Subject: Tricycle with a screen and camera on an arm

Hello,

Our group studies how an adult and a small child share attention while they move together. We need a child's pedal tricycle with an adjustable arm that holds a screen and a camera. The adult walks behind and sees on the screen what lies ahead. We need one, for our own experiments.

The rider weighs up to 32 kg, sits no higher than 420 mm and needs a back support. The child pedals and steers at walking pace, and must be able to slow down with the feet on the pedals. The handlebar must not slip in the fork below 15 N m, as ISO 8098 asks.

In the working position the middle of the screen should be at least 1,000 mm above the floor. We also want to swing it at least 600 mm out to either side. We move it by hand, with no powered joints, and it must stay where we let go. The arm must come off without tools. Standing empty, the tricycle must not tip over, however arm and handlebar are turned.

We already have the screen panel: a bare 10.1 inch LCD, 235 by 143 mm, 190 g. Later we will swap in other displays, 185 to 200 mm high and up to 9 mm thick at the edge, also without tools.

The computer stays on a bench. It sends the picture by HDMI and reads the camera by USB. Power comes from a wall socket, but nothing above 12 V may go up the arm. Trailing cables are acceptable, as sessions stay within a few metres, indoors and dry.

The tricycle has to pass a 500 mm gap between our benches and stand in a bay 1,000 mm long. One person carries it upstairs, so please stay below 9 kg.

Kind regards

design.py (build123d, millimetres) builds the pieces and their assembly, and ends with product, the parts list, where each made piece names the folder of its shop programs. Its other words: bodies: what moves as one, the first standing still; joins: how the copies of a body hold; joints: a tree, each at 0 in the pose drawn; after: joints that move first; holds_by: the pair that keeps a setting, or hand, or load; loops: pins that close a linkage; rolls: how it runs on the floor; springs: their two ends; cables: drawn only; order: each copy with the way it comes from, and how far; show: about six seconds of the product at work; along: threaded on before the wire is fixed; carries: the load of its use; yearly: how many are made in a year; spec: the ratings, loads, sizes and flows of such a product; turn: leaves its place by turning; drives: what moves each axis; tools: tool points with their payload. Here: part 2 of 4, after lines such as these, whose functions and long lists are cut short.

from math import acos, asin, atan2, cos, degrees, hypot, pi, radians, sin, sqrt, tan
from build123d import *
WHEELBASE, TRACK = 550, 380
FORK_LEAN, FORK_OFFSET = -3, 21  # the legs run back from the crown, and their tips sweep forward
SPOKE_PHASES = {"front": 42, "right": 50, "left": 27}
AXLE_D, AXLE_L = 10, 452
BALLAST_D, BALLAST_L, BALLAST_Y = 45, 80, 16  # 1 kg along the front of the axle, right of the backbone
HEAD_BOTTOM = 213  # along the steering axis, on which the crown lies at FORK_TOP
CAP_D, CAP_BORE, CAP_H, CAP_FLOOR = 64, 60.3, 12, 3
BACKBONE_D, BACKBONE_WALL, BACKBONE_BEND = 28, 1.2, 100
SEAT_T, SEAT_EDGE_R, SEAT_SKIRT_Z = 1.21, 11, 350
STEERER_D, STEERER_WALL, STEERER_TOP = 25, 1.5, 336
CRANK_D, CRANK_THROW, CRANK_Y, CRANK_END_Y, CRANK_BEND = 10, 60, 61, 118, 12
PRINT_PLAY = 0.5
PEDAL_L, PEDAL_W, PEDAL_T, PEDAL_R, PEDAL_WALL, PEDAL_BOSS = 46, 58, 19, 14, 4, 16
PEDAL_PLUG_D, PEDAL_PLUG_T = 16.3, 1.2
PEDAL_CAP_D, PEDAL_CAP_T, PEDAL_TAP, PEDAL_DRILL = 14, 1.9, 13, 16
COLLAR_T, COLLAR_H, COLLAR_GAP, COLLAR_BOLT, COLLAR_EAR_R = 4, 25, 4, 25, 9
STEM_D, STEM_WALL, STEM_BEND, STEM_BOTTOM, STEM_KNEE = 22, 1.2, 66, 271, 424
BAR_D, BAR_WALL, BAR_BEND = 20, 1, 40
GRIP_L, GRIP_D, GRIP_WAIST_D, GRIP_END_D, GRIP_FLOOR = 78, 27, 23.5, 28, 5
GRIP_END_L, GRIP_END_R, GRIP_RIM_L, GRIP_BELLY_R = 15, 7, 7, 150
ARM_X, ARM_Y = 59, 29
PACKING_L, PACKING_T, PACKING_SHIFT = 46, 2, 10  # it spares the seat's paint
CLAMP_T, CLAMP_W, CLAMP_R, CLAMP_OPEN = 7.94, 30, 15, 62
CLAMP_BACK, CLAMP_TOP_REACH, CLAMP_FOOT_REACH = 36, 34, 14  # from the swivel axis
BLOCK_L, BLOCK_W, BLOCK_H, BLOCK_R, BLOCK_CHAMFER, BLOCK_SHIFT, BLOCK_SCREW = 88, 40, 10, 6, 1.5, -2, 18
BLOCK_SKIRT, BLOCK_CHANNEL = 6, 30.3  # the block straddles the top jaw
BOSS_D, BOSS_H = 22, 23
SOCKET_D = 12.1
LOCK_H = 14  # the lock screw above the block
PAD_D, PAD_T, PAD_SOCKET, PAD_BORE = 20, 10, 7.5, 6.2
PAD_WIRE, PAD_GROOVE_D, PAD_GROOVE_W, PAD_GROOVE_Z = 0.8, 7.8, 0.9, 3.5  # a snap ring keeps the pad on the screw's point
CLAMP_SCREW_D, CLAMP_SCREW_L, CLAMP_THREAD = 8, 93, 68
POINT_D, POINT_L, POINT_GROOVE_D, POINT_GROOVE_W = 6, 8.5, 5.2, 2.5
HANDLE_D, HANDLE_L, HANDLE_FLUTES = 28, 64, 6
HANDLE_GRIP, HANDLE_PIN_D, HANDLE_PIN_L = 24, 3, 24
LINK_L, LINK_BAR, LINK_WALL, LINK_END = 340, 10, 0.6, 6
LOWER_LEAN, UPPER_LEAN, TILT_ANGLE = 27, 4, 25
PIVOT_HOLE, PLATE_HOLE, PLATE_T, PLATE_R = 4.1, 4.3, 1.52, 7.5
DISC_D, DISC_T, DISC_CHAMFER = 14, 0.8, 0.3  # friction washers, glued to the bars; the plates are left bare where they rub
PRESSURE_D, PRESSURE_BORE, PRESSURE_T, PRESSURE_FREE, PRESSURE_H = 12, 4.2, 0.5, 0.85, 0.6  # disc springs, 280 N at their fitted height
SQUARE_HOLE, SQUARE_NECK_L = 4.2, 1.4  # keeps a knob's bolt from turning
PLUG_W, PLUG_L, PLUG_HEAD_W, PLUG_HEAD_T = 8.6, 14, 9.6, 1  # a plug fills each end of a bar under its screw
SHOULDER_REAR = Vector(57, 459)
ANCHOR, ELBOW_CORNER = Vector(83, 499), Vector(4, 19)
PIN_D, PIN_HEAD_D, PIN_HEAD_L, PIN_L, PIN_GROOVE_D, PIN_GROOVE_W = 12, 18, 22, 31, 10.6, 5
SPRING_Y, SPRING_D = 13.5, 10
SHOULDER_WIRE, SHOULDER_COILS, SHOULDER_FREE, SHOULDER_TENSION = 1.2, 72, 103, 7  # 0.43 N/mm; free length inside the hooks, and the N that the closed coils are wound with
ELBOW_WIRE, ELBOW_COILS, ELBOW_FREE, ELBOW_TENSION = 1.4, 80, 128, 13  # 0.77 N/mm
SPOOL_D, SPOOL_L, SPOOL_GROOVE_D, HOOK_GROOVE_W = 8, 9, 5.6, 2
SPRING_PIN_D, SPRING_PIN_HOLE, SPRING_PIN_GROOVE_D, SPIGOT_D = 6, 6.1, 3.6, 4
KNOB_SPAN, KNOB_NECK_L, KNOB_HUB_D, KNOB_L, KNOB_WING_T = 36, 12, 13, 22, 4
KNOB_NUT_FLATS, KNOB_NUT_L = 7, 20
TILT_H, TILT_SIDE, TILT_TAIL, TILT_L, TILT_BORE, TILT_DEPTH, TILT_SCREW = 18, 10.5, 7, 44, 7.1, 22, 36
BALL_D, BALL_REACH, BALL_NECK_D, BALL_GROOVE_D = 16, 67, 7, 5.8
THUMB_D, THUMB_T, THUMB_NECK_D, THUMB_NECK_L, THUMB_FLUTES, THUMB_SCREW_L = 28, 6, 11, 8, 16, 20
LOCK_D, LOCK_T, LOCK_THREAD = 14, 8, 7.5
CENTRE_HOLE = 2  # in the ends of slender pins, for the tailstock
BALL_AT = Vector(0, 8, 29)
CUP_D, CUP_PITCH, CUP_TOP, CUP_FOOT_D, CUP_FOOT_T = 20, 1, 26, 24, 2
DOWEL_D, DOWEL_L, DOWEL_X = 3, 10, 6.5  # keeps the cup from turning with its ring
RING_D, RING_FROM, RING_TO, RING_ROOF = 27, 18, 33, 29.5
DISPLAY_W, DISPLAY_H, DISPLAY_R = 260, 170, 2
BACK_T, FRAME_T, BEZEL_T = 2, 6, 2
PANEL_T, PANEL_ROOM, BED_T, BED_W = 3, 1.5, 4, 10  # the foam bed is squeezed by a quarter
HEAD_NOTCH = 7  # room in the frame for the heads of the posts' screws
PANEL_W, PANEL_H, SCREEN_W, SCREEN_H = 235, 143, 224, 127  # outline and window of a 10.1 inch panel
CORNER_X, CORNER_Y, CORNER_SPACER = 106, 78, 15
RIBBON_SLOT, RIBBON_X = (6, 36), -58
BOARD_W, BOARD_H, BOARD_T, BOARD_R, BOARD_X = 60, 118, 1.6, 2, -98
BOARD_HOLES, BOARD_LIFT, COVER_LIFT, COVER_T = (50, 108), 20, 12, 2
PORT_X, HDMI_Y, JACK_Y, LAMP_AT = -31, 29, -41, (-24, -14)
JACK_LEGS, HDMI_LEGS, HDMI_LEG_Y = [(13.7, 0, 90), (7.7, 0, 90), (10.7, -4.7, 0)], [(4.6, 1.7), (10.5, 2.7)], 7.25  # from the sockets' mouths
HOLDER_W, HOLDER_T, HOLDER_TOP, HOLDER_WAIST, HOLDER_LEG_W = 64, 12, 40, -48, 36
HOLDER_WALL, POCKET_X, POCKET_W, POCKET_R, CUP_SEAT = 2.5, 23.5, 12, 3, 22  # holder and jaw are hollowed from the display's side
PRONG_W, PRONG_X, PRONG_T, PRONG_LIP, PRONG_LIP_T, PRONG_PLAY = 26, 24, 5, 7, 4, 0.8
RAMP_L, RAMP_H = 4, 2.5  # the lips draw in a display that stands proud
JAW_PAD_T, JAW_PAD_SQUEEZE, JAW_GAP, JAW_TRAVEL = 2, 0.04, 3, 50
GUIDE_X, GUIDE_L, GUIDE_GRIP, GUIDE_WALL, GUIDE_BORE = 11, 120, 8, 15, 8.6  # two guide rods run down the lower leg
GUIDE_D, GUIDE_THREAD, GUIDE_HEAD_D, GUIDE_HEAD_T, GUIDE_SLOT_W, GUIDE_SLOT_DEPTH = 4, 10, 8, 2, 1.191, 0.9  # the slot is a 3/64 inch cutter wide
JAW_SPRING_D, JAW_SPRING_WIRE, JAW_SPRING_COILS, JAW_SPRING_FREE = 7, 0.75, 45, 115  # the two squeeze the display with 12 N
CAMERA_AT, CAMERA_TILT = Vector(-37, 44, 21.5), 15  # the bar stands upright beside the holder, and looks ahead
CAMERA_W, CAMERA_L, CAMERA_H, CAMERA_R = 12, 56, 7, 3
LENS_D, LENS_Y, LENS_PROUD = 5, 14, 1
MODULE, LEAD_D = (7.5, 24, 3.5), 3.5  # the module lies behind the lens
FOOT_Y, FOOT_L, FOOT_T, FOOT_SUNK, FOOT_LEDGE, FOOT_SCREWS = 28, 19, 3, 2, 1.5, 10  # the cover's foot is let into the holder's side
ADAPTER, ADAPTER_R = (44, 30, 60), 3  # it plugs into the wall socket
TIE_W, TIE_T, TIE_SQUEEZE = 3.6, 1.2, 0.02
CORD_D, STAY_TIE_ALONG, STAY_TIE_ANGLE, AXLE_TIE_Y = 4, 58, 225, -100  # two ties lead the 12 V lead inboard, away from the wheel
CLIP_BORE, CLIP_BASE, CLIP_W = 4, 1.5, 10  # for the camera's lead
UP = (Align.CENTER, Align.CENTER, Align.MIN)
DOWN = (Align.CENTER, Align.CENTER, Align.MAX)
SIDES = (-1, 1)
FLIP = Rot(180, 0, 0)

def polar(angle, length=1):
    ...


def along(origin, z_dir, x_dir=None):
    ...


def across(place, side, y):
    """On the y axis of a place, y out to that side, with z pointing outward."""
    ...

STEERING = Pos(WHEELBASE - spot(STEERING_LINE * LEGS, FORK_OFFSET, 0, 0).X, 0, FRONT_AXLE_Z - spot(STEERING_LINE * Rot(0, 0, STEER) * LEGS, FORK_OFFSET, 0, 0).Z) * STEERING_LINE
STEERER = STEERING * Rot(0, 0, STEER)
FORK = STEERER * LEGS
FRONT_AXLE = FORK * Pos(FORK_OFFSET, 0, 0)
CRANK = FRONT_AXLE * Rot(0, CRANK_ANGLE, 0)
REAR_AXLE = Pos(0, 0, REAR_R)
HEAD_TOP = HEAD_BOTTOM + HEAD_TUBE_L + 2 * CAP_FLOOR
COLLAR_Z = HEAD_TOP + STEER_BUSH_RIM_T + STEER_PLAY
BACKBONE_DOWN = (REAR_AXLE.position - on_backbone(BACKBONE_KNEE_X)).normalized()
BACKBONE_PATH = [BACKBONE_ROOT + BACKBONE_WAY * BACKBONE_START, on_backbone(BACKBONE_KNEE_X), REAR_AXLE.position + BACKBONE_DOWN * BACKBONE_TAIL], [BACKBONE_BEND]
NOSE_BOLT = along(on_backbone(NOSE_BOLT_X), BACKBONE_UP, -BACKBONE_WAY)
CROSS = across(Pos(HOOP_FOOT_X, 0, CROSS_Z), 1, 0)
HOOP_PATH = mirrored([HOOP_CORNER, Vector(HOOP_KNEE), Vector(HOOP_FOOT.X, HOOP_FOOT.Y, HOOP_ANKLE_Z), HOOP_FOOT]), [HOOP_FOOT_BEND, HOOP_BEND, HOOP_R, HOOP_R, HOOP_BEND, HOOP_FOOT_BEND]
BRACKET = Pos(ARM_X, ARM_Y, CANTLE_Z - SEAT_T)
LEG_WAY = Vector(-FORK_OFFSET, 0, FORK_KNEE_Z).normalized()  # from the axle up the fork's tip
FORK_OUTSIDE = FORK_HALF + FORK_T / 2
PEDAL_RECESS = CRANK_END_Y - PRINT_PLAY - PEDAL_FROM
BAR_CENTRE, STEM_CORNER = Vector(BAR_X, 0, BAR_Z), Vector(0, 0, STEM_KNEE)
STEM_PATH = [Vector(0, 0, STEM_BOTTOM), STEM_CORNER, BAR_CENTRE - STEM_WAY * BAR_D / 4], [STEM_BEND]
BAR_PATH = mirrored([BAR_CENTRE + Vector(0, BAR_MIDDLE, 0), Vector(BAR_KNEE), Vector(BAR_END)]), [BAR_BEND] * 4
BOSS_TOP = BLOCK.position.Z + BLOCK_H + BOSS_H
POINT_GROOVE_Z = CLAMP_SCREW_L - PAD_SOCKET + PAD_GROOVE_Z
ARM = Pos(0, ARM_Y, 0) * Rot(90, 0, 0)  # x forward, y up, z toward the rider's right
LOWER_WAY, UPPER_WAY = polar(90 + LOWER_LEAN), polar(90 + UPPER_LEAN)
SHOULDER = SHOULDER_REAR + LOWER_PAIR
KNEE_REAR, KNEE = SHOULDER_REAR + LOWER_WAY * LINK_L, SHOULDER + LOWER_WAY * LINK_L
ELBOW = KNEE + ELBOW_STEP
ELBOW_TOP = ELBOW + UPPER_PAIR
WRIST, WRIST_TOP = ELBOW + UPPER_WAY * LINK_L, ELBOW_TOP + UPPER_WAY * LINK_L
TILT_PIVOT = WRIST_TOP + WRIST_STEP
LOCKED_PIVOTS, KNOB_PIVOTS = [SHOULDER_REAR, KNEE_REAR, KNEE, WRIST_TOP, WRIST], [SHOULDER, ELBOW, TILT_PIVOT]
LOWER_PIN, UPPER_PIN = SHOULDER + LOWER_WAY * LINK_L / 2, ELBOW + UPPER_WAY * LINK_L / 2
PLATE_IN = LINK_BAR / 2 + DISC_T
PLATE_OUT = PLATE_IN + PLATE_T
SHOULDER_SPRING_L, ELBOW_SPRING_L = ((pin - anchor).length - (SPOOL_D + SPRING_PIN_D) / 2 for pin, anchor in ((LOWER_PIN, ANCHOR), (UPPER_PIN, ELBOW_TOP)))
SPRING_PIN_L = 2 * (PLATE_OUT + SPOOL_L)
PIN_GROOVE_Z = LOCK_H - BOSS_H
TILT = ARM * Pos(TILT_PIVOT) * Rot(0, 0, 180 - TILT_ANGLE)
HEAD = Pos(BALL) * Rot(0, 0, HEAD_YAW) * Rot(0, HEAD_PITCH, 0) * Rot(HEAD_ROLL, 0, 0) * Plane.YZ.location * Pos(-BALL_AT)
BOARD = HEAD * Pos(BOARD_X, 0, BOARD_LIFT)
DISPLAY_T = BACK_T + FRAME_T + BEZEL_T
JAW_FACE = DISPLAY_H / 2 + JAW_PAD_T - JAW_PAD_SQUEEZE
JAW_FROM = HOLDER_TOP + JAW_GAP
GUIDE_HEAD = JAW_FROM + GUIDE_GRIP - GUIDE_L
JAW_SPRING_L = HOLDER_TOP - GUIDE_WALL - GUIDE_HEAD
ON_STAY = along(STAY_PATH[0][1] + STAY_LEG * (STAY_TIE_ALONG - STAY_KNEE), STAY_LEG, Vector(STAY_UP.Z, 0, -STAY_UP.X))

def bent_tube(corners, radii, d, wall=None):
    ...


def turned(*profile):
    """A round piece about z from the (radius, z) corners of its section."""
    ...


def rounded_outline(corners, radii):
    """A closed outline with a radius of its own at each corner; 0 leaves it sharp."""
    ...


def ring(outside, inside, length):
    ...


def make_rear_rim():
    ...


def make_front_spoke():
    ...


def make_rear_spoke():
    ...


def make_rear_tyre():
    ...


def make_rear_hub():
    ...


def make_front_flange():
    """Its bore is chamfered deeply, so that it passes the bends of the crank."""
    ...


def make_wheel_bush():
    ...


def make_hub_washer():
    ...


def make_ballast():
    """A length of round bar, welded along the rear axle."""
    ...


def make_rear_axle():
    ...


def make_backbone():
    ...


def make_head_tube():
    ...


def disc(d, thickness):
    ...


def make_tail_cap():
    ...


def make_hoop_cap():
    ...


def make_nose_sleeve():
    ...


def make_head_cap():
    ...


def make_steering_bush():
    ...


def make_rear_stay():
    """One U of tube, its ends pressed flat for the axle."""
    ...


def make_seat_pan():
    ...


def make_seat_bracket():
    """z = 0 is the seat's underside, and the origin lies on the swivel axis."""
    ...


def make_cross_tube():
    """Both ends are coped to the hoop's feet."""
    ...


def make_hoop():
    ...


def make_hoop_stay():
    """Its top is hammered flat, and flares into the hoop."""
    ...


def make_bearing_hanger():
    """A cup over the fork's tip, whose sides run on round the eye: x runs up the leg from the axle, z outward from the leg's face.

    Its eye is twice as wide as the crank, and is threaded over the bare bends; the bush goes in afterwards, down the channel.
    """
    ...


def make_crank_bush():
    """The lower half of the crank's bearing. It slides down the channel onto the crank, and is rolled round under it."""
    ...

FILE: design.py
def make_pedal():
    """z runs outward along the spindle."""
    with BuildPart() as pedal:
        with BuildSketch(Plane.XZ):
            RectangleRounded(PEDAL_W, PEDAL_L, PEDAL_R, align=(Align.CENTER, Align.MIN))
        extrude(amount=PEDAL_T / 2, both=True)
        fillet(pedal.edges().filter_by(Plane.XZ), 1)
        with BuildSketch(Plane.XZ) as windows:
            with Locations((0, PEDAL_WALL)):
                RectangleRounded(PEDAL_W - 2 * PEDAL_WALL, PEDAL_RECESS - PEDAL_WALL - 1, PEDAL_R - PEDAL_WALL, align=(Align.CENTER, Align.MIN))
            Rectangle(PEDAL_BOSS, 2 * PEDAL_L, mode=Mode.SUBTRACT)
            fillet(windows.vertices().filter_by_position(Axis.X, -PEDAL_BOSS / 2 - 1, PEDAL_BOSS / 2 + 1), 3)
        extrude(amount=PEDAL_T, both=True, mode=Mode.SUBTRACT)
        with Locations(*[(s * (PEDAL_CAP_D / 2 + 5), 0, PEDAL_L) for s in SIDES]):
            Box(2, PEDAL_T, 2, mode=Mode.SUBTRACT)
        Hole((CRANK_D + PRINT_PLAY) / 2)
        with Locations((0, 0, PEDAL_RECESS)):
            Cylinder(PEDAL_CAP_D / 2 + 0.5, PEDAL_L, align=UP, mode=Mode.SUBTRACT)
        with Locations((0, 0, PEDAL_L)):
            Hole((PEDAL_PLUG_D + PRINT_PLAY) / 2, PEDAL_PLUG_T)
    return pedal.part


def make_pedal_plug():
    return disc(PEDAL_PLUG_D, PEDAL_PLUG_T)


def make_pedal_cap():
    return ring(PEDAL_CAP_D, 5.3, PEDAL_CAP_T)


COLLAR_BORE = STEERER_D + 0.1


def collar_line(skin):
    """Half the collar from its front round to the tip of an ear, skin outside its inner face; and the angle of wrap."""
    bend, land = 2 * COLLAR_T, 1.2 * COLLAR_T
    reach, rise = COLLAR_BORE / 2 + bend, COLLAR_GAP / 2 + bend
    wrap = 180 - degrees(asin(rise / hypot(reach, land)) + atan2(land, reach))
    centre = polar(wrap, reach) + polar(wrap + 90, land)
    hoop = [polar(a, COLLAR_BORE / 2 + skin) for a in (0, wrap)]
    heel = [centre - polar(a, bend - skin) for a in (wrap, (wrap + 90) / 2, 90)]
    return [*hoop, *heel, Vector(-COLLAR_BOLT - COLLAR_EAR_R, heel[-1].Y)], wrap


def make_collar():
    with BuildPart() as collar:
        with BuildSketch():
            with BuildLine():
                tips = []
                for skin in (0, COLLAR_T):
                    left = collar_line(skin)[0]
                    right = [Vector(p.X, -p.Y) for p in left]
                    ThreePointArc(left[1], left[0], right[1])
                    for half in (left, right):
                        Line(*half[1:3])
                        ThreePointArc(*half[2:5])
                        Line(*half[4:6])
                    tips.append((left[-1], right[-1]))
                for tip in zip(*tips):
                    Line(*tip)
            make_face()
        extrude(amount=COLLAR_H / 2, both=True)
        root = collar_line(0)[0][4].X
        with BuildSketch(Plane.XZ):
            with Locations((root, 0)):
                Rectangle(2 * COLLAR_BOLT, 2 * COLLAR_H, align=(Align.MAX, Align.CENTER))
            add(collar_ear(root), mode=Mode.SUBTRACT)
        extrude(amount=COLLAR_BORE, both=True, mode=Mode.SUBTRACT)
    return collar.part


def ear_touch(root):
    """The angle about the bolt at which an ear's taper runs into its round end."""
    run = COLLAR_BOLT + root
    return degrees(atan2(COLLAR_H / 2, run) + acos(COLLAR_EAR_R / hypot(run, COLLAR_H / 2)))


def collar_ear(root):
    """An ear from the side: it tapers from the collar's height at x = root to a round end about the bolt."""
    touch = ear_touch(root)
    with BuildSketch() as ear:
        with BuildLine():
            end = ThreePointArc(*[Vector(-COLLAR_BOLT, 0) + polar(a, COLLAR_EAR_R) for a in (touch, 180, -touch)])
            Polyline(end @ 0, (root, COLLAR_H / 2), (root, -COLLAR_H / 2), end @ 1)
        make_face()
        with Locations((-COLLAR_BOLT, 0)):
            Circle(6.6 / 2, mode=Mode.SUBTRACT)
    return ear.sketch


def make_stem():
    with BuildPart() as stem:
        add(bent_tube(*STEM_PATH, STEM_D, STEM_WALL))
        with Locations(across(Pos(BAR_CENTRE), 1, 0)):
            Cylinder(BAR_D / 2, 2 * STEM_D, mode=Mode.SUBTRACT)
    return stem.part


def make_handlebar():
    """Both halves are alike."""
    return bent_tube(*BAR_PATH, BAR_D, BAR_WALL)


GRIP_BORE, GRIP_VENT = BAR_D + PRINT_PLAY, 3


def make_grip():
    """A smooth belly between a rim and a rounded end knob; z = 0 is the end of the handlebar."""
    mouth, knob, end_r, waist = GRIP_FLOOR - GRIP_L, GRIP_FLOOR - GRIP_END_L, GRIP_END_D / 2, GRIP_WAIST_D / 2
    rim_top = mouth + GRIP_RIM_L
    outside = [(end_r, mouth), (end_r, rim_top), (waist, rim_top + 3), (GRIP_D / 2, (rim_top + knob) / 2), (waist, knob - 3), (end_r, knob), (end_r, GRIP_FLOOR)]
    inside = [(GRIP_VENT / 2, GRIP_FLOOR), (GRIP_VENT / 2, 0), (GRIP_BORE / 2, 0), (GRIP_BORE / 2, mouth)]
    section = rounded_outline(outside + inside, [2, 3, 3, GRIP_BELLY_R, 3, 3, GRIP_END_R, 0, 0, 0, 0])
    with BuildPart() as grip:
        with BuildSketch(Plane.XZ):
            add(section)
        revolve(axis=Axis.Z)
    return grip.part


# ---------------------------------------------------------------- clamp, about the swivel axis
def rubber_pad(length, width, thickness):
    with BuildPart() as pad:
        with BuildSketch():
            RectangleRounded(length, width, 1)
        extrude(amount=thickness)
    return pad.part


def make_seat_packing():
    return rubber_pad(PACKING_L, CLAMP_W, PACKING_T)


def make_clamp_frame():
    """z = 0 is the underside of the top jaw."""
    with BuildPart() as frame:
        with BuildSketch(Plane.XZ):
            with Locations((-CLAMP_BACK - CLAMP_T, -CLAMP_OPEN / 2)):
                RectangleRounded(4 * CLAMP_BACK, CLAMP_OPEN + 2 * CLAMP_T, CLAMP_R + CLAMP_T, align=(Align.MIN, Align.CENTER))
            with Locations((-CLAMP_BACK, -CLAMP_OPEN / 2)):
                RectangleRounded(4 * CLAMP_BACK, CLAMP_OPEN, CLAMP_R, align=(Align.MIN, Align.CENTER), mode=Mode.SUBTRACT)
            with Locations((CLAMP_TOP_REACH, 0), (CLAMP_FOOT_REACH, -1.5 * CLAMP_OPEN)):
                Rectangle(4 * CLAMP_BACK, 2 * CLAMP_OPEN, align=(Align.MIN, Align.CENTER), mode=Mode.SUBTRACT)
        extrude(amount=CLAMP_W / 2, both=True)
        with Locations(*[(s * BLOCK_SCREW, 0, CLAMP_T) for s in SIDES]):
            Hole(5 / 2, CLAMP_T + 1)
        with Locations((0, 0, -CLAMP_OPEN)):
            Hole(8 / 2, CLAMP_T + 1)
    return frame.part


def make_clamp_head():
    with BuildPart() as head:
        with BuildSketch(Plane.XY.offset(-BLOCK_SKIRT)):
            with Locations((BLOCK_SHIFT, 0)):
                RectangleRounded(BLOCK_L, BLOCK_W, BLOCK_R)
        extrude(amount=BLOCK_SKIRT + BLOCK_H)
        chamfer(head.faces().sort_by(Axis.Z)[-1].edges(), BLOCK_CHAMFER)
        Box(2 * BLOCK_L, BLOCK_CHANNEL, BLOCK_SKIRT, align=DOWN, mode=Mode.SUBTRACT)
        Cylinder(BOSS_D / 2, BLOCK_H + BOSS_H, align=UP)
        with Locations((0, 0, BLOCK_H + BOSS_H)):
            CounterSinkHole(SOCKET_D / 2, SOCKET_D / 2 + 0.5, BLOCK_H + BOSS_H, 90)
        with Locations(*[(s * BLOCK_SCREW, 0, BLOCK_H) for s in SIDES]):
            CounterSinkHole(5.5 / 2, 11.2 / 2, BLOCK_H, 90)
        with Locations(across(Pos(0, 0, BLOCK_H + LOCK_H), 1, 0)):
            Cylinder(4 / 2, BOSS_D, align=UP, mode=Mode.SUBTRACT)
    return head.part


def make_clamp_pad():
    with BuildPart() as pad:
        Cylinder(PAD_D / 2, PAD_T, align=UP)
        chamfer(pad.edges().sort_by(Axis.Z)[0], 2)
        Cylinder(PAD_BORE / 2, PAD_SOCKET, align=UP, mode=Mode.SUBTRACT)
        with Locations((0, 0, PAD_GROOVE_Z)):
            Cylinder(PAD_GROOVE_D / 2, PAD_GROOVE_W, mode=Mode.SUBTRACT)
    return pad.part


def make_clamp_screw():
    """z = 0 is its plain end, which is pinned in the handle; the pad swivels on its grooved point."""
    groove = ring(CLAMP_SCREW_D, POINT_GROOVE_D, POINT_GROOVE_W)
    with BuildPart() as screw:
        Cylinder(CLAMP_SCREW_D / 2, CLAMP_SCREW_L - POINT_L, align=UP)
        chamfer(screw.edges().filter_by(GeomType.CIRCLE), 0.8)
        Cylinder(POINT_D / 2, CLAMP_SCREW_L, align=UP)
        chamfer(screw.edges().sort_by(Axis.Z)[-1], 0.8)
        with Locations((0, 0, POINT_GROOVE_Z - POINT_GROOVE_W / 2)):
            add(groove, mode=Mode.SUBTRACT)
        with Locations(Pos(0, 0, HANDLE_GRIP / 2) * Rot(0, 90, 0)):
            Hole(HANDLE_PIN_D / 2)
    return screw.part


def make_clamp_handle():
    """z = 0 is the floor of the screw's socket."""
    with BuildPart() as handle:
        with BuildSketch(Plane.XY.offset(HANDLE_GRIP)):
            Circle(HANDLE_D / 2)
            with PolarLocations(HANDLE_D / 2 + 5, HANDLE_FLUTES):
                Circle(6, mode=Mode.SUBTRACT)
        extrude(amount=-HANDLE_L)
        with Locations((0, 0, HANDLE_GRIP)):
            CounterSinkHole((CLAMP_SCREW_D + PRINT_PLAY) / 2, CLAMP_SCREW_D / 2 + 1, HANDLE_GRIP, 90)
        with Locations((0, 0, -4)):
            Cylinder(HANDLE_D / 2 - 4, HANDLE_L, align=DOWN, mode=Mode.SUBTRACT)
        with Locations(Pos(0, 0, HANDLE_GRIP / 2) * Rot(0, 90, 0)):
            Hole((HANDLE_PIN_D + 0.3) / 2)
    return handle.part


LOCK_TOP = LOCK_THREAD + LOCK_T
LOCK_SCREW = [(0, 0), (1.5, 0), (2, 0.5), (2, LOCK_THREAD), (LOCK_D / 2 - 0.5, LOCK_THREAD), (LOCK_D / 2, LOCK_THREAD + 0.5), (LOCK_D / 2, LOCK_TOP - 0.5), (LOCK_D / 2 - 0.5, LOCK_TOP), (0, LOCK_TOP)]


def make_lock_screw():
    """M4, from its tip at z = 0."""
    return turned(*LOCK_SCREW)


# ---------------------------------------------------------------- arm
PIN_COLLAR = 2


def make_swivel_pin():
    """z = 0 is the shoulder that stands on the socket; the flats take the base plates."""
    with BuildPart() as pin:
        Cylinder(PIN_D / 2, PIN_L, align=DOWN)
        chamfer(pin.edges().sort_by(Axis.Z)[0], 0.8)
        Cylinder(PIN_HEAD_D / 2, PIN_HEAD_L, align=UP)
        with Locations((0, 0, PIN_GROOVE_Z - PIN_GROOVE_W / 2)):
            add(ring(PIN_HEAD_D, PIN_GROOVE_D, PIN_GROOVE_W), mode=Mode.SUBTRACT)
        with Locations(*[(0, s * (PLATE_IN + PIN_HEAD_D / 2), PIN_COLLAR) for s in SIDES]):
            Box(PIN_HEAD_D, PIN_HEAD_D, PIN_HEAD_L, align=UP, mode=Mode.SUBTRACT)
    return pin.part


def plate_outline(rounds):
    """The outline that a band takes round circles of (centre, radius), given anticlockwise; it runs behind those of negative radius."""
    touch = []
    for (a, ra), (b, rb) in zip(rounds, rounds[1:] + rounds[:1]):
        out = degrees(atan2((b - a).Y, (b - a).X) - acos((ra - rb) / (b - a).length))
        touch.append((a + polar(out, ra), b + polar(out, rb)))
    with BuildSketch() as outline:
        with BuildLine():
            for (start, end), (following, _) in zip(touch, touch[1:] + touch[:1]):
                Line(start, end)
                TangentArc(end, following, tangent=end - start)
        make_face()
    return outline.sketch


def plate(rounds, holes, origin):
    with BuildPart() as piece:
        with BuildSketch():
            add(plate_outline([(centre - origin, radius) for centre, radius in rounds]))
            with Locations(*[centre - origin for centre in holes if centre not in KNOB_PIVOTS]):
                Circle(PLATE_HOLE / 2, mode=Mode.SUBTRACT)
            with Locations(*[centre - origin for centre in holes if centre in KNOB_PIVOTS]):
                Rectangle(SQUARE_HOLE, SQUARE_HOLE, mode=Mode.SUBTRACT)
        extrude(amount=PLATE_T)
    return piece.part


def make_base_plate():
    heel = Vector(ARM_X - PIN_HEAD_D / 2 + 2, BOSS_TOP + PIN_COLLAR + 2)
    rounds = [(heel, 2), (heel + Vector(PIN_HEAD_D - 4, 0), 2), (SHOULDER, PLATE_R), (Vector(ANCHOR.X + 24, ANCHOR.Y - 24), -20), (ANCHOR, 6), (SHOULDER_REAR, PLATE_R)]
    return plate(rounds, [SHOULDER, SHOULDER_REAR, ANCHOR], SHOULDER)


def make_elbow_plate():
    pivots = [KNEE, ELBOW, ELBOW_TOP, KNEE_REAR]
    rounds = [(p, PLATE_R) for p in pivots]
    return plate([*rounds[:3], (KNEE_REAR + ELBOW_CORNER + Vector(0, -3), 3), rounds[3]], pivots, ELBOW)


def make_wrist_plate():
    pivots = [WRIST, TILT_PIVOT, WRIST_TOP]
    return plate([(p, PLATE_R) for p in pivots], pivots, WRIST)


def link_bar(pin_hole=None):
    """Square tube along x from its first pivot."""
    with BuildPart() as bar:
        with BuildSketch(Plane.YZ.offset(-LINK_END)):
            RectangleRounded(LINK_BAR, LINK_BAR, 1.5 * LINK_WALL)
            RectangleRounded(LINK_BAR - 2 * LINK_WALL, LINK_BAR - 2 * LINK_WALL, 0.5 * LINK_WALL, mode=Mode.SUBTRACT)
        extrude(amount=LINK_L + 2 * LINK_END)
        with Locations((0, 0), (LINK_L, 0)):
            Hole(PIVOT_HOLE / 2)
        if pin_hole:
            with Locations((LINK_L / 2, 0)):
                Hole(pin_hole / 2)
    return bar.part


def make_tie_bar():
    return link_bar()


def make_spring_bar():
    return link_bar(SPRING_PIN_HOLE)


def make_bar_plug():
    """It lies along x; its head stops it at the bar's end, with its hole on the pivot."""
    with BuildPart() as plug:
        with BuildSketch(Plane.YZ.offset(-LINK_END)):
            RectangleRounded(PLUG_HEAD_W, PLUG_HEAD_W, 1.2)
        extrude(amount=-PLUG_HEAD_T)
        chamfer(plug.faces().sort_by(Axis.X)[0].edges(), 0.5)
        with BuildSketch(Plane.YZ.offset(-LINK_END)):
            RectangleRounded(PLUG_W, PLUG_W, 0.8)
        extrude(amount=PLUG_L)
        chamfer(plug.faces().sort_by(Axis.X)[-1].edges(), 0.5)
        Hole((4 + PRINT_PLAY) / 2)
    return plug.part


def make_friction_washer():
    """Its chamfer leads the bar in between the plates."""
    with BuildPart() as washer:
        Cylinder(DISC_D / 2, DISC_T, align=UP)
        chamfer(washer.edges().sort_by(Axis.Z)[-1], DISC_CHAMFER)
        Hole(PLATE_HOLE / 2)
    return washer.part


def hook_groove(d, groove_d, z):
    return [(d / 2, z - HOOK_GROOVE_W / 2), (groove_d / 2, z - HOOK_GROOVE_W / 2), (groove_d / 2, z + HOOK_GROOVE_W / 2), (d / 2, z + HOOK_GROOVE_W / 2)]


SPOOL_OUTLINE = [(SPOOL_D / 2, 0), *hook_groove(SPOOL_D, SPOOL_GROOVE_D, SPRING_Y - PLATE_OUT), (SPOOL_D / 2, SPOOL_L)]


def make_spring_spool():
    """It stands on a disc spring; z = 0 is the plate."""
    return turned((SPOOL_D / 2, PRESSURE_H), *SPOOL_OUTLINE[1:], (PIVOT_HOLE / 2, SPOOL_L), (PIVOT_HOLE / 2, PRESSURE_H))


def make_spring_stud():
    return turned(*SPOOL_OUTLINE, (0, SPOOL_L), (0, -PLATE_T), (SPIGOT_D / 2, -PLATE_T), (SPIGOT_D / 2, 0))


def make_spring_pin():
    with BuildPart() as pin:
        Cylinder(SPRING_PIN_D / 2, SPRING_PIN_L)
        chamfer(pin.edges().filter_by(GeomType.CIRCLE), 0.4)
        groove = ring(2 * SPRING_PIN_D, SPRING_PIN_GROOVE_D, HOOK_GROOVE_W)
        with Locations(*[(0, 0, s * SPRING_Y - HOOK_GROOVE_W / 2) for s in SIDES]):
            add(groove, mode=Mode.SUBTRACT)
        with Locations((0, 0, SPRING_PIN_L / 2)):
            Cone(0, CENTRE_HOLE / 2, CENTRE_HOLE / 2, align=DOWN, mode=Mode.SUBTRACT)
    return pin.part


def make_shoulder_spring():
    """The room of the coil between its two pins; it has a hook at each end."""
    return ring(SPRING_D, SPRING_D - 2 * SHOULDER_WIRE, SHOULDER_SPRING_L)


def make_elbow_spring():
    return ring(SPRING_D, SPRING_D - 2 * ELBOW_WIRE, ELBOW_SPRING_L)


def make_wing_knob():
    """It caps a long steel nut that stands on z = 0 and keeps the wings outside the springs."""
    with BuildPart() as knob:
        with Locations((0, 0, KNOB_NECK_L)):
            Cylinder(KNOB_HUB_D / 2, KNOB_L - KNOB_NECK_L, align=UP)
        with BuildSketch(Plane.XZ):
            wing = [(KNOB_HUB_D / 2 - 1, KNOB_NECK_L), (KNOB_SPAN / 2, KNOB_NECK_L + 4), (KNOB_SPAN / 2, KNOB_L), (KNOB_HUB_D / 2 - 1, KNOB_L)]
            add(rounded_outline(wing + [(-x, z) for x, z in reversed(wing)], [0, 2, 2, 0] * 2))
        extrude(amount=KNOB_WING_T / 2, both=True)
        add(hexagon(KNOB_NUT_FLATS + 0.3, KNOB_NUT_L), mode=Mode.SUBTRACT)
    return knob.part


def make_tilt_socket():
    """Along x from its pivot; it is thicker on the side of the thumb screw's thread."""
    with BuildPart() as socket:
        with Locations((-TILT_TAIL, -TILT_SIDE, 0)):
            Box(TILT_TAIL + TILT_L, TILT_H, LINK_BAR, align=(Align.MIN, Align.MIN, Align.CENTER))
        Hole(PIVOT_HOLE / 2)
        with Locations(Pos(TILT_L, 0, 0) * Rot(0, 90, 0)):
            Hole(TILT_BORE / 2, TILT_DEPTH)
        with Locations(across(Pos(TILT_SCREW, 0, 0), -1, 0)):
            Cylinder(4 / 2, TILT_H, align=UP, mode=Mode.SUBTRACT)
    return socket.part


def make_thumb_knob():
    """The head of its M4 screw lies in it on z = 0."""
    with BuildPart() as knob:
        with BuildSketch():
            Circle(THUMB_D / 2)
            with PolarLocations(THUMB_D / 2 + 1, THUMB_FLUTES):
                Circle(1.8, mode=Mode.SUBTRACT)
        extrude(amount=THUMB_T / 2, both=True)
        Cylinder(THUMB_NECK_D / 2, THUMB_T / 2 + THUMB_NECK_L, align=DOWN)
        Hole((4 + PRINT_PLAY) / 2)
        add(hexagon(KNOB_NUT_FLATS + 0.3, THUMB_T), mode=Mode.SUBTRACT)
    return knob.part


BALL_STUD_L, BALL_GROOVE_Z = BALL_REACH - TILT_L + TILT_DEPTH, TILT_SCREW - BALL_REACH


def make_ball_stud():
    """The ball's centre is the origin, and the stud points to -z."""
    with BuildPart() as stud:
        Cylinder(BALL_NECK_D / 2, BALL_STUD_L, align=DOWN)
        chamfer(stud.edges().sort_by(Axis.Z)[0], 0.5)
        Sphere(BALL_D / 2)
        split(bisect_by=Plane.XY.offset(BALL_D / 2 - 1), keep=Keep.BOTTOM)
        with Locations((0, 0, BALL_GROOVE_Z - PIN_GROOVE_W / 2)):
            add(ring(BALL_D, BALL_GROOVE_D, PIN_GROOVE_W), mode=Mode.SUBTRACT)
        with Locations((0, 0, -BALL_STUD_L)):
            Cone(CENTRE_HOLE / 2, 0, CENTRE_HOLE / 2, align=UP, mode=Mode.SUBTRACT)
    return stud.part


# ---------------------------------------------------------------- holder and display, at their heights above the display's back
CUP_WELL_D, CUP_WELL_Z = 9, 20

def make_ball_cup():
    with BuildPart() as cup:
        add(turned((2.5, HOLDER_T), (CUP_FOOT_D / 2, HOLDER_T), (CUP_FOOT_D / 2, HOLDER_T + CUP_FOOT_T), (CUP_D / 2, HOLDER_T + CUP_FOOT_T), (CUP_D / 2, CUP_TOP - 0.7), (CUP_D / 2 - 0.7, CUP_TOP),
                   (CUP_WELL_D / 2, CUP_TOP), (CUP_WELL_D / 2, CUP_WELL_Z), (2.5, CUP_WELL_Z)))
        with Locations((0, 0, BALL_AT.Z)):
            Sphere(BALL_D / 2, mode=Mode.SUBTRACT)
        with Locations(Pos(DOWEL_X, 0, HOLDER_T) * FLIP):
            Hole(DOWEL_D / 2, DOWEL_L / 2)
    return cup.part


def make_ball_ring():
    with BuildPart() as nut:
        add(turned((CUP_D / 2, RING_FROM), (RING_D / 2, RING_FROM), (RING_D / 2, RING_TO - 3), (RING_D / 2 - 3, RING_TO), (BALL_D / 4, RING_TO), (BALL_D / 4, RING_ROOF), (CUP_D / 2, RING_ROOF)))
        with Locations((0, 0, BALL_AT.Z)):
            Sphere(BALL_D / 2, mode=Mode.SUBTRACT)
    return nut.part


def prongs(side):
    """Two hooks that reach round the display's top (1) or bottom (-1) edge."""
    front, outside = -DISPLAY_T - PRONG_PLAY, JAW_FACE + PRONG_T
    tip = DISPLAY_H / 2 - PRONG_LIP
    hook = [(JAW_FACE - 14, HOLDER_T), (outside, HOLDER_T), (outside, front - PRONG_LIP_T), (tip, front - PRONG_LIP_T), (tip, front - RAMP_H), (tip + RAMP_L, front), (JAW_FACE, front), (JAW_FACE, 0), (JAW_FACE - 14, 0)]
    with BuildPart() as pair:
        for s in SIDES:
            with BuildSketch(Plane.YZ.offset(s * PRONG_X)):
                add(rounded_outline([(side * y, z) for y, z in hook], [0, 7, 4, 1, 0, 0, 0, 0, 0]))
            extrude(amount=PRONG_W / 2, both=True)
    return pair.part


def pockets(*spans):
    """Rooms in the face that lies on the display, each from its middle and width across, and its two ends along y."""
    with BuildPart() as rooms:
        with BuildSketch():
            for x, width, start, end in spans:
                with Locations((x, start)):
                    RectangleRounded(width, end - start, POCKET_R, align=(Align.CENTER, Align.MIN))
        extrude(amount=HOLDER_T - HOLDER_WALL)
    return rooms.part


CAMERA_PLACE = Pos(CAMERA_AT) * Rot(-CAMERA_TILT, 0, 0)
FOOT_SEAT = Plane.YZ.offset(FOOT_SUNK - HOLDER_W / 2)
FOOT_HOLES = [along((FOOT_SEAT.origin.X, FOOT_Y + s * FOOT_SCREWS / 2, (HOLDER_T + FOOT_LEDGE) / 2), (-1, 0, 0)) for s in SIDES]


def make_holder():
    spread = PRONG_X + PRONG_W / 2
    half = [(HOLDER_W / 2, HOLDER_TOP), (HOLDER_W / 2, HOLDER_WAIST), (HOLDER_LEG_W / 2, HOLDER_WAIST), (HOLDER_LEG_W / 2, 22 - JAW_FACE), (spread, 14 - JAW_FACE), (spread, 6 - JAW_FACE)]
    with BuildPart() as holder:
        with BuildSketch():
            add(rounded_outline(half + [(-x, y) for x, y in reversed(half)], [2, 2, 0, 6, 0, 0, 0, 0, 6, 0, 2, 2]))
        extrude(amount=HOLDER_T)
        add(prongs(-1))
        add(pockets(*[(s * POCKET_X, POCKET_W, HOLDER_WAIST + HOLDER_WALL, FOOT_Y - FOOT_L / 2 - HOLDER_WALL) for s in SIDES],
                    (0, 2 * GUIDE_X - GUIDE_BORE - 2 * HOLDER_WALL, 6 + HOLDER_WALL - JAW_FACE, BALL_AT.Y - CUP_SEAT / 2)), mode=Mode.SUBTRACT)
        for s in SIDES:  # guide hole, spring room, and the step that stops the guide rod's head
            with Locations(across(Pos(s * GUIDE_X, 0, HOLDER_T / 2), 1, HOLDER_TOP)):
                Cylinder((GUIDE_D + PRINT_PLAY) / 2, GUIDE_WALL, align=DOWN, mode=Mode.SUBTRACT)
            with Locations(across(Pos(s * GUIDE_X, 0, HOLDER_T / 2), 1, HOLDER_TOP - GUIDE_WALL)):
                Cylinder(JAW_SPRING_D / 2 + 0.2, JAW_SPRING_L, align=DOWN, mode=Mode.SUBTRACT)
            with Locations(across(Pos(s * GUIDE_X, 0, HOLDER_T / 2), 1, GUIDE_HEAD + JAW_TRAVEL)):
                Cylinder(GUIDE_BORE / 2, DISPLAY_H, align=DOWN, mode=Mode.SUBTRACT)
        with Locations(Pos(0, BALL_AT.Y, 0) * FLIP):
            CounterBoreHole(5.5 / 2, 10.5 / 2, 4)
        with Locations((0, BALL_AT.Y + DOWEL_X, HOLDER_T)):
            Hole((DOWEL_D + 0.3) / 2, DOWEL_L / 2 + PRINT_PLAY)
        with BuildSketch(FOOT_SEAT):  # the seat of the camera's foot
            with Locations((FOOT_Y, FOOT_LEDGE - PRINT_PLAY / 2)):
                Rectangle(FOOT_L + PRINT_PLAY, HOLDER_T, align=(Align.CENTER, Align.MIN))
        extrude(amount=-FOOT_SUNK, mode=Mode.SUBTRACT)
        with Locations(*FOOT_HOLES):
            Hole(2.3 / 2, 9)
        with Locations(*[(0, y, HOLDER_T) for y in (28, 33)]):  # finger ribs
            Box(HOLDER_W - 16, 2.5, 2, align=UP)
    return holder.part


def make_jaw():
    spread = PRONG_X + PRONG_W / 2
    half = [(HOLDER_W / 2, JAW_FROM), (HOLDER_W / 2, JAW_FACE - 14), (spread, JAW_FACE - 14), (spread, JAW_FACE - 6)]
    with BuildPart() as jaw:
        with BuildSketch():
            add(rounded_outline(half + [(-x, y) for x, y in reversed(half)], [2, 0, 0, 0, 0, 0, 0, 2]))
        extrude(amount=HOLDER_T)
        add(prongs(1))
        add(pockets((0, HOLDER_W - 2 * HOLDER_WALL, JAW_FROM + GUIDE_GRIP + 2 * HOLDER_WALL, JAW_FACE - 6 - HOLDER_WALL)), mode=Mode.SUBTRACT)
        with BuildSketch(Plane.XY.offset(HOLDER_T)):  # the thumb lifts the jaw here
            with Locations((0, JAW_FROM + 13)):
                SlotOverall(28, 12)
        extrude(amount=7)
        fillet(jaw.faces().sort_by(Axis.Z)[-1].edges(), 2)
        for s in SIDES:
            with Locations(across(Pos(s * GUIDE_X, 0, HOLDER_T / 2), 1, JAW_FROM)):
                Cylinder(5 / 2, GUIDE_GRIP + 2, align=UP, mode=Mode.SUBTRACT)
    return jaw.part


def make_jaw_pad():
    return rubber_pad(PRONG_W - 2, DISPLAY_T, JAW_PAD_T)


def make_guide_rod():
    """Its slotted head carries the spring, and stops the jaw."""
    with BuildPart() as rod:
        Cylinder(GUIDE_D / 2, GUIDE_L, align=DOWN)
        Cylinder(GUIDE_HEAD_D / 2, GUIDE_HEAD_T, align=UP)
        with Locations((0, 0, GUIDE_HEAD_T)):
            Box(GUIDE_HEAD_D, GUIDE_SLOT_W, GUIDE_SLOT_DEPTH, align=DOWN, mode=Mode.SUBTRACT)
    return rod.part


def make_jaw_spring():
    return ring(JAW_SPRING_D, JAW_SPRING_D - 2 * JAW_SPRING_WIRE, JAW_SPRING_L)


def make_camera_cover():
    """A slim rounded bar, open at the back for the module and its lead, on a thin foot."""
    with BuildPart() as cover:
        with BuildSketch():
            RectangleRounded(CAMERA_W, CAMERA_L, CAMERA_R + 0.5)
        extrude(amount=CAMERA_H)
        fillet(cover.faces().sort_by(Axis.Z)[-1].edges(), CAMERA_R)
        on_holder = CAMERA_PLACE.inverse()
        ends = [FOOT_Y + s * FOOT_L / 2 for s in SIDES]
        tops = [(y, CAMERA_AT.Z + (CAMERA_AT.Y - y) * tan(radians(CAMERA_TILT)) + CAMERA_H / 2) for y in reversed(ends)]
        with BuildSketch(on_holder * FOOT_SEAT.location):
            Polygon(*[(y, FOOT_LEDGE) for y in ends], *tops, align=None)
        extrude(amount=-FOOT_T)
        with Locations(*[on_holder * place for place in FOOT_HOLES]):
            Cylinder(3.2 / 2, FOOT_T, align=UP, mode=Mode.SUBTRACT)
        with Locations((0, LENS_Y, 0)):
            Box(MODULE[0] + PRINT_PLAY, MODULE[1] + PRINT_PLAY, 2 * MODULE[2], mode=Mode.SUBTRACT)
            Cylinder((LENS_D + PRINT_PLAY) / 2, CAMERA_H, align=UP, mode=Mode.SUBTRACT)
        with BuildSketch(Plane.XZ.offset(MODULE[1] / 2 - LENS_Y)):  # the lead is laid in from the back, with its plug on
            SlotCenterToCenter(MODULE[2], LEAD_D + PRINT_PLAY, rotation=90)
        extrude(amount=CAMERA_L, mode=Mode.SUBTRACT)
    return cover.part


def display_plate(thickness, window=None):
    with BuildPart() as sheet:
        with BuildSketch():
            RectangleRounded(DISPLAY_W, DISPLAY_H, DISPLAY_R)
            with GridLocations(2 * CORNER_X, 2 * CORNER_Y, 2, 2):
                Circle(3.6 / 2, mode=Mode.SUBTRACT)
            if window:
                Rectangle(*window, mode=Mode.SUBTRACT)
        extrude(amount=thickness)
    return sheet.part


BOARD_POSTS = [(x * BOARD_HOLES[0] / 2, y * BOARD_HOLES[1] / 2) for x in SIDES for y in SIDES]
CORNERS = [(x * CORNER_X, y * CORNER_Y) for x in SIDES for y in SIDES]


def make_back_plate():
    with BuildPart() as sheet:
        add(display_plate(BACK_T))
        with BuildSketch():
            with Locations((RIBBON_X, 0)):
                SlotOverall(RIBBON_SLOT[1], RIBBON_SLOT[0], rotation=90)
            with Locations(*[(BOARD_X + x, y) for x, y in BOARD_POSTS]):
                Circle(3.4 / 2)
        extrude(amount=BACK_T, mode=Mode.SUBTRACT)
    return sheet.part


def make_panel_frame():
    with BuildPart() as frame:
        add(display_plate(FRAME_T, (PANEL_W + 2 * PANEL_ROOM, PANEL_H + 2 * PANEL_ROOM)))
        with BuildSketch():
            with Locations(*[(BOARD_X, s * BOARD_HOLES[1] / 2) for s in SIDES]):
                SlotCenterToCenter(BOARD_HOLES[0], HEAD_NOTCH)
        extrude(amount=FRAME_T, mode=Mode.SUBTRACT)
    return frame.part


def make_panel_bed():
    with BuildPart() as bed:
        with BuildSketch():
            RectangleRounded(PANEL_W, PANEL_H, 1)
            RectangleRounded(PANEL_W - 2 * BED_W, PANEL_H - 2 * BED_W, 3, mode=Mode.SUBTRACT)
        extrude(amount=BED_T)
    return bed.part


def make_bezel():
    return display_plate(BEZEL_T, (SCREEN_W, SCREEN_H))


def board_blank(thickness):
    with BuildPart() as sheet:
        with BuildSketch():
            RectangleRounded(BOARD_W, BOARD_H, BOARD_R)
            with Locations(*BOARD_POSTS):
                Circle(3.2 / 2, mode=Mode.SUBTRACT)
        extrude(amount=thickness)
    return sheet.part


def make_driver_board():
    """The bare board, with the slots for the legs of both sockets."""
    with BuildPart() as board:
        add(board_blank(BOARD_T))
        with BuildSketch():
            with Locations((PORT_X, JACK_Y)):
                with Locations(*[Pos(x, y) * Rot(0, 0, turn) for x, y, turn in JACK_LEGS]):
                    SlotOverall(3, 1)
            for x, length in HDMI_LEGS:
                with Locations(*[(PORT_X + x, HDMI_Y + s * HDMI_LEG_Y) for s in SIDES]):
                    SlotOverall(length, 0.9)
        extrude(amount=BOARD_T, mode=Mode.SUBTRACT)
    return board.part


def make_board_cover():
    return board_blank(COVER_T)


# ---------------------------------------------------------------- bought parts
def round_head_screw(d, length, head_d, head_h, rim_h):
    with BuildPart() as screw:
        add(turned((0, -length), (d * 0.39, -length), (d / 2, d * 0.12 - length), (d / 2, 0), (head_d / 2, 0), (head_d / 2, rim_h), (head_d * 0.42, head_h * 0.75), (head_d * 0.27, head_h), (0, head_h)))
        with Locations((0, 0, head_h)):
            for turn in (0, 90):
                Box(d, d / 4, head_h, rotation=(0, 0, turn), mode=Mode.SUBTRACT)
    return screw.part


def pan_screw(d, length):
    return round_head_screw(d, length, *{2.9: (5.5, 2.4, 1.3), 3: (5.6, 2.4, 1.1), 4: (8, 3.1, 1.4), 5: (9.5, 3.7, 1.7)}[d])


def socket_screw(d, length, head, key):
    """head: the (radius, z) corners of the head, from the shank outward."""
    with BuildPart() as screw:
        add(turned((0, -length), (d * 0.39, -length), (d / 2, d * 0.12 - length), *head, (0, head[-1][1])))
        with BuildSketch(Plane.XY.offset(head[-1][1])):
            RegularPolygon(key / 2, 6, major_radius=False)
        extrude(amount=-0.35 * d, mode=Mode.SUBTRACT)
    return screw.part


def button_screw(length):
    return socket_screw(5, length, [(2.5, 0), (4.75, 0), (4.75, 0.4), (3.8, 1.8), (1.9, 2.75)], 3)


def make_post_screw():
    return socket_screw(3, 8, [(1.5, 0), (2.85, 0), (2.85, 0.25), (2.3, 1.05), (1.15, 1.65)], 2)


def make_knob_screw():
    with BuildPart() as bolt:
        add(turned((0, -25), (1.5, -25), (2, -24.5), (2, 0), (4.5, 0), (4.5, 0.6), (3.5, 1.5), (1.8, 2.2), (0, 2.4)))
        Box(4, 4, SQUARE_NECK_L, align=DOWN)
    return bolt.part


def make_disc_spring():
    """At its free height, so that it stands into the nut by as much as it is pressed."""
    cone = PRESSURE_FREE - PRESSURE_T
    return turned((PRESSURE_BORE / 2, cone), (PRESSURE_D / 2, 0), (PRESSURE_D / 2, PRESSURE_T), (PRESSURE_BORE / 2, PRESSURE_FREE))


def countersunk_screw(d, length, key):
    return socket_screw(d, length, [(d / 2, -0.62 * d), (1.12 * d, 0)], key)


def hexagon(flats, height, bore=0):
    with BuildPart() as piece:
        with BuildSketch():
            RegularPolygon(flats / 2, 6, major_radius=False)
            if bore:
                Circle(bore / 2, mode=Mode.SUBTRACT)
        extrude(amount=height)
    return piece.part


def hex_bolt(d, length, flats, head_h):
    with BuildPart() as bolt:
        Cylinder(d / 2, length, align=DOWN)
        chamfer(bolt.edges().sort_by(Axis.Z)[0], 0.6)
        add(hexagon(flats, head_h))
    return bolt.part


def lock_nut(d, flats, height, overall):
    with BuildPart() as nut:
        add(hexagon(flats, height, d))
        add(ring(flats - 0.5, d, overall))
    return nut.part


def make_upper_spacer():
    with BuildPart() as spacer:
        add(hexagon(5, COVER_LIFT))
        Cylinder(3 / 2, 6, align=DOWN)
        with Locations((0, 0, COVER_LIFT)):
            Hole(3 / 2, 7)
    return spacer.part


def make_jaw_insert():
    with BuildPart() as insert:
        Cylinder(5 / 2, GUIDE_GRIP, align=DOWN)
        Hole(4 / 2)
    return insert.part


def make_cup_dowel():
    with BuildPart() as dowel:
        Cylinder(DOWEL_D / 2, DOWEL_L, align=UP)
        chamfer(dowel.edges().filter_by(GeomType.CIRCLE), 0.3)
    return dowel.part


def make_handle_pin():
    with BuildPart() as pin:
        Cylinder(HANDLE_PIN_D / 2, HANDLE_PIN_L)
        Hole(1.8 / 2)
    return pin.part


def make_pad_ring():
    with BuildPart() as wire:
        Torus((POINT_GROOVE_D + PAD_WIRE) / 2, PAD_WIRE / 2, major_angle=310)
    return wire.part


def make_split_pin():
    with BuildPart() as pin:
        Cylinder(2.3 / 2, 18)
        with Locations((0, 0, AXLE_D / 2 + 2.3)):
            Cylinder(2.3, 2.3, rotation=(90, 0, 0))
    return pin.part


def make_panel():
    with BuildPart() as panel:
        Box(PANEL_W, PANEL_H, PANEL_T, align=UP)
    return panel.part


def make_camera_module():
    with BuildPart() as module:
        Box(*MODULE, align=UP)
        Cylinder(LENS_D / 2, CAMERA_H + LENS_PROUD, align=UP)
        fillet(module.edges().sort_by(Axis.Z)[-1], LENS_PROUD)
    return module.part


def make_lamp():
    with BuildPart() as lamp:
        Cylinder(3.8 / 2, 1, align=UP)
        Cylinder(3 / 2, 3.7, align=UP)
        with Locations((0, 0, 3.7)):
            Sphere(3 / 2)
    return lamp.part


# Sockets and plugs: z = 0 is the mouth, and the plug comes from +z.
HDMI_TONGUE, HDMI_SHELL, HDMI_GRIP = (13.9, 4.45, 8), (15, 6, 12), (21, 11, 30)  # HDMI type A
BARREL, JACK_BODY, JACK_AXIS, BARREL_GRIP = (5.5, 9), (9, 11, 14.5), 6.5, (10, 24)  # barrel 5.5 x 2.1


def make_video_socket():
    with BuildPart() as socket:
        Box(*HDMI_SHELL, align=DOWN)
        Box(*HDMI_TONGUE, align=DOWN, mode=Mode.SUBTRACT)
    return socket.part


def flat_plug(tongue, grip, lead_d):
    with BuildPart() as plug:
        Box(tongue[0], tongue[1] + 0.04, 2 * tongue[2])  # the socket's springs grip it
        with BuildSketch(Plane.XY.offset(2)):
            RectangleRounded(grip[0], grip[1], grip[1] / 3)
        extrude(amount=grip[2] - 10)
        with Locations((0, 0, grip[2] - 8)):
            Cone(grip[1] / 2 - 0.5, lead_d / 2 + 0.3, 8, align=UP)
    return plug.part


def make_video_plug():
    return flat_plug(HDMI_TONGUE, HDMI_GRIP, 7)


def make_usb_plug():
    return flat_plug((12, 4.5, 11), (16, 8, 32), 3.5)  # USB type A


def make_power_socket():
    with BuildPart() as socket:
        with Locations((0, JACK_BODY[1] / 2 - JACK_AXIS, 0)):
            Box(*JACK_BODY, align=DOWN)
        Hole(BARREL[0] / 2, BARREL[1])
    return socket.part


def make_power_plug():
    (d, length), (grip_d, grip_l) = BARREL, BARREL_GRIP
    return turned((0, -length), (d / 2, -length), (d / 2, 0.5), (grip_d / 2, 0.5), (grip_d / 2, grip_l - 8), (2.5, grip_l), (0, grip_l))


def make_mains_plug():
    """It holds the adapter; z = 0 is the face that its blades stand on."""
    with BuildPart() as plug:
        Box(*ADAPTER, align=UP)
        fillet(plug.edges(), ADAPTER_R)
        with Locations((0, 0, ADAPTER[2])):
            Cone(4.5, 3, 6, align=UP)
        with GridLocations(12.7, 0, 2, 1):  # NEMA 1-15 blades
            Box(1.5, 6.3, 16, align=DOWN)
    return plug.part


def cord_tie(d):
    """The band, drawn tight round a tube about z and the cord on its +x side; its head is left off"""
    rounds = [(Vector(), d / 2 - TIE_SQUEEZE), (Vector((d + CORD_D) / 2, 0), CORD_D / 2)]
    with BuildPart() as tie:
        with BuildSketch():
            add(plate_outline([(centre, radius + TIE_T) for centre, radius in rounds]))
            add(plate_outline(rounds), mode=Mode.SUBTRACT)
        extrude(amount=TIE_W / 2, both=True)
    return tie.part


def make_cable_clip():
    """An open ring about z on an adhesive foot toward -y; the lead slides through it as the head tilts."""
    with BuildPart() as clip:
        with BuildSketch():
            Circle(CLIP_BORE / 2 + 1)
            with Locations((0, -CLIP_BORE / 2)):
                Rectangle(CLIP_BORE + 2, CLIP_BASE, align=(Align.CENTER, Align.MAX))
            Circle(CLIP_BORE / 2, mode=Mode.SUBTRACT)
            Rectangle(0.7 * CLIP_BORE, CLIP_BORE, align=(Align.CENTER, Align.MIN), mode=Mode.SUBTRACT)
        extrude(amount=CLIP_W / 2, both=True)
    return clip.part


# ---------------------------------------------------------------- places
FRONT_WHEEL = across(FRONT_AXLE * Rot(0, -SPOKE_PHASES["front"], 0), -1, 0)
REAR_WHEELS = [across(REAR_AXLE * Pos(0, s * TRACK / 2, 0) * Rot(0, -SPOKE_PHASES[name], 0), -1, 0) for s, name in zip(SIDES, ("right", "left"))]
HANGERS = [FORK * along((FORK_OFFSET, s * FORK_OUTSIDE, 0), (0, s, 0), LEG_WAY) for s in SIDES]
SPINDLES = [CRANK * Pos(s * CRANK_THROW, 0, 0) for s in SIDES]
GRIPS = [STEERER * along(BAR_PATH[0][end], BAR_PATH[0][end] - BAR_PATH[0][knee]) for end, knee in ((0, 1), (-1, -2))]
COLLAR = STEERER * Pos(0, 0, COLLAR_Z + COLLAR_H / 2)
COLLAR_EAR_Y = COLLAR_GAP / 2 + COLLAR_T
KNOB_ANGLES, KNOB_SEATS = [55, 0, -20], [PRESSURE_H, PRESSURE_H, PRESSURE_H + PRESSURE_T]  # two disc springs are nested at the tilt
PIVOTS = [*LOCKED_PIVOTS, *KNOB_PIVOTS, ELBOW_TOP]
BARS = {name: ARM * Pos(pivot) * Rot(0, 0, 90 + lean) for name, pivot, lean in (
    ("Spring bar-1", SHOULDER, LOWER_LEAN), ("Tie bar-1", SHOULDER_REAR, LOWER_LEAN), ("Spring bar-2", ELBOW, UPPER_LEAN), ("Tie bar-2", ELBOW_TOP, UPPER_LEAN))}
SPRING_ENDS = {"Shoulder spring": (ANCHOR, LOWER_PIN), "Elbow spring": (ELBOW_TOP, UPPER_PIN)}
GUIDES = [HEAD * Pos(s * GUIDE_X, 0, HOLDER_T / 2) for s in SIDES]
CAMERA = HEAD * CAMERA_PLACE
CAMERA_LEAD = CAMERA * along((0, LENS_Y - MODULE[1] / 2, MODULE[2] / 2), (0, -1, 0))
VIDEO_PORT = BOARD * along((PORT_X, HDMI_Y, BOARD_T + HDMI_SHELL[1] / 2), (-1, 0, 0), (0, -1, 0))
POWER_PORT = BOARD * along((PORT_X, JACK_Y, BOARD_T + JACK_AXIS), (-1, 0, 0), (0, -1, 0))
STAY_TIE = ON_STAY * Rot(0, 0, STAY_TIE_ANGLE)
AXLE_TIE = REAR_AXLE * along((0, AXLE_TIE_Y, 0), (0, 1, 0), (-1, 0, 0))
THUMB = across(TILT * Pos(TILT_SCREW, 0, 0), -1, BALL_GROOVE_D / 2 + THUMB_SCREW_L)
CABLE_CLIPS = [ARM * along(ELBOW + UPPER_WAY * s + Vector(0, 0, -LINK_BAR / 2 - CLIP_BASE - CLIP_BORE / 2), UPPER_WAY, Vector(UPPER_WAY.Y, -UPPER_WAY.X)) for s in (226, 210)]
FLOOR_PLUGS = {name: along(at, (-cos(radians(a)), -sin(radians(a)), 0), (sin(radians(a)), -cos(radians(a)), 0))
               for name, at, a in (("mains", (-19, 377, ADAPTER[1] / 2), 53), ("video", (215, 680, 5.5), 35), ("usb", (215, 650, 4), 35))}


def on_arm(point, z, far=False):
    """At a point of the arm's plane, z out to the near side or to the far one, with z pointing outward."""
    return ARM * Pos(point) * (FLIP if far else Pos()) * Pos(0, 0, z)


KNOBS = [on_arm(p, PLATE_OUT + seat, True) * Rot(0, 0, a) for p, seat, a in zip(KNOB_PIVOTS, KNOB_SEATS, KNOB_ANGLES)]
DISC_SPRINGS = [*[on_arm(p, PLATE_OUT, True) for p in PIVOTS], on_arm(TILT_PIVOT, PLATE_OUT + PRESSURE_T, True), on_arm(ELBOW_TOP, PLATE_OUT)]


def spring_places(anchor, pin):
    heading = (pin - anchor).normalized()
    return [ARM * along(anchor + heading * SPOOL_D / 2 + Vector(0, 0, -s * SPRING_Y), heading) for s in SIDES]


if __name__ == "__main__":
    head_cap, steering_bush, hub_washer, wheel_bush = make_head_cap(), make_steering_bush(), make_hub_washer(), make_wheel_bush()
    rear_rim, rear_hub, rear_tyre, rear_spoke, front_spoke = make_rear_rim(), make_rear_hub(), make_rear_tyre(), make_rear_spoke(), make_front_spoke()
    flange, hanger, crank_bush, pedal, grip = make_front_flange(), make_bearing_hanger(), make_crank_bush(), make_pedal(), make_grip()
    tie_bar, spring_bar, knob, jaw_pad = make_tie_bar(), make_spring_bar(), make_wing_knob(), make_jaw_pad()
    base_plate, elbow_plate, wrist_plate = make_base_plate(), make_elbow_plate(), make_wrist_plate()
    friction_washer, pivot_screw, pivot_nut = make_friction_washer(), pan_screw(4, 22), lock_nut(4, 7, 3.2, 5)
    bar_plug, disc_spring = make_bar_plug(), make_disc_spring()
    PLATE_SIDES = (PLATE_IN, -PLATE_OUT)
    assembly = Compound(children=[
        Pos() * make_backbone(),  # Backbone-1
        along(BACKBONE_PATH[0][-1], BACKBONE_DOWN) * make_tail_cap(),  # Tail cap-1
        STEERING * Pos(0, 0, HEAD_BOTTOM + CAP_FLOOR) * make_head_tube(),  # Head tube-1
        STEERING * Pos(0, 0, HEAD_BOTTOM) * head_cap,  # Head cap-1
        STEERING * Pos(0, 0, HEAD_TOP) * FLIP * head_cap,  # Head cap-2
        STEERING * Pos(0, 0, HEAD_BOTTOM) * FLIP * steering_bush,  # Steering bush-1
        STEERING * Pos(0, 0, HEAD_TOP) * steering_bush,  # Steering bush-2
        Pos() * make_rear_stay(),  # Rear stay-1
        Pos() * make_seat_pan(),  # Seat pan-1
        NOSE_BOLT * Pos(0, 0, BACKBONE_D / 2) * FLIP * make_nose_sleeve(),  # Nose sleeve-1
        NOSE_BOLT * Pos(0, 0, BACKBONE_D / 2 + SEAT_T) * button_screw(40),  # Nose screw-1
        NOSE_BOLT * FLIP * Pos(0, 0, BACKBONE_D / 2) * lock_nut(5, 8, 4.7, 6.2),  # Lock nut M5-1
        BRACKET * make_seat_bracket(),  # Seat bracket-1
        CROSS * make_cross_tube(),  # Cross tube-1
        Pos() * make_hoop(),  # Hoop-1
        *[Pos(HOOP_PATH[0][k]) * FLIP * make_hoop_cap() for k in (0, -1)],  # Hoop cap
        Pos() * make_hoop_stay(),  # Hoop stay-1
        REAR_AXLE * make_rear_axle(),  # Rear axle-1
        across(REAR_AXLE * Pos((AXLE_D + BALLAST_D) / 2, 0, 0), -1, BALLAST_Y) * make_ballast(),  # Ballast-1
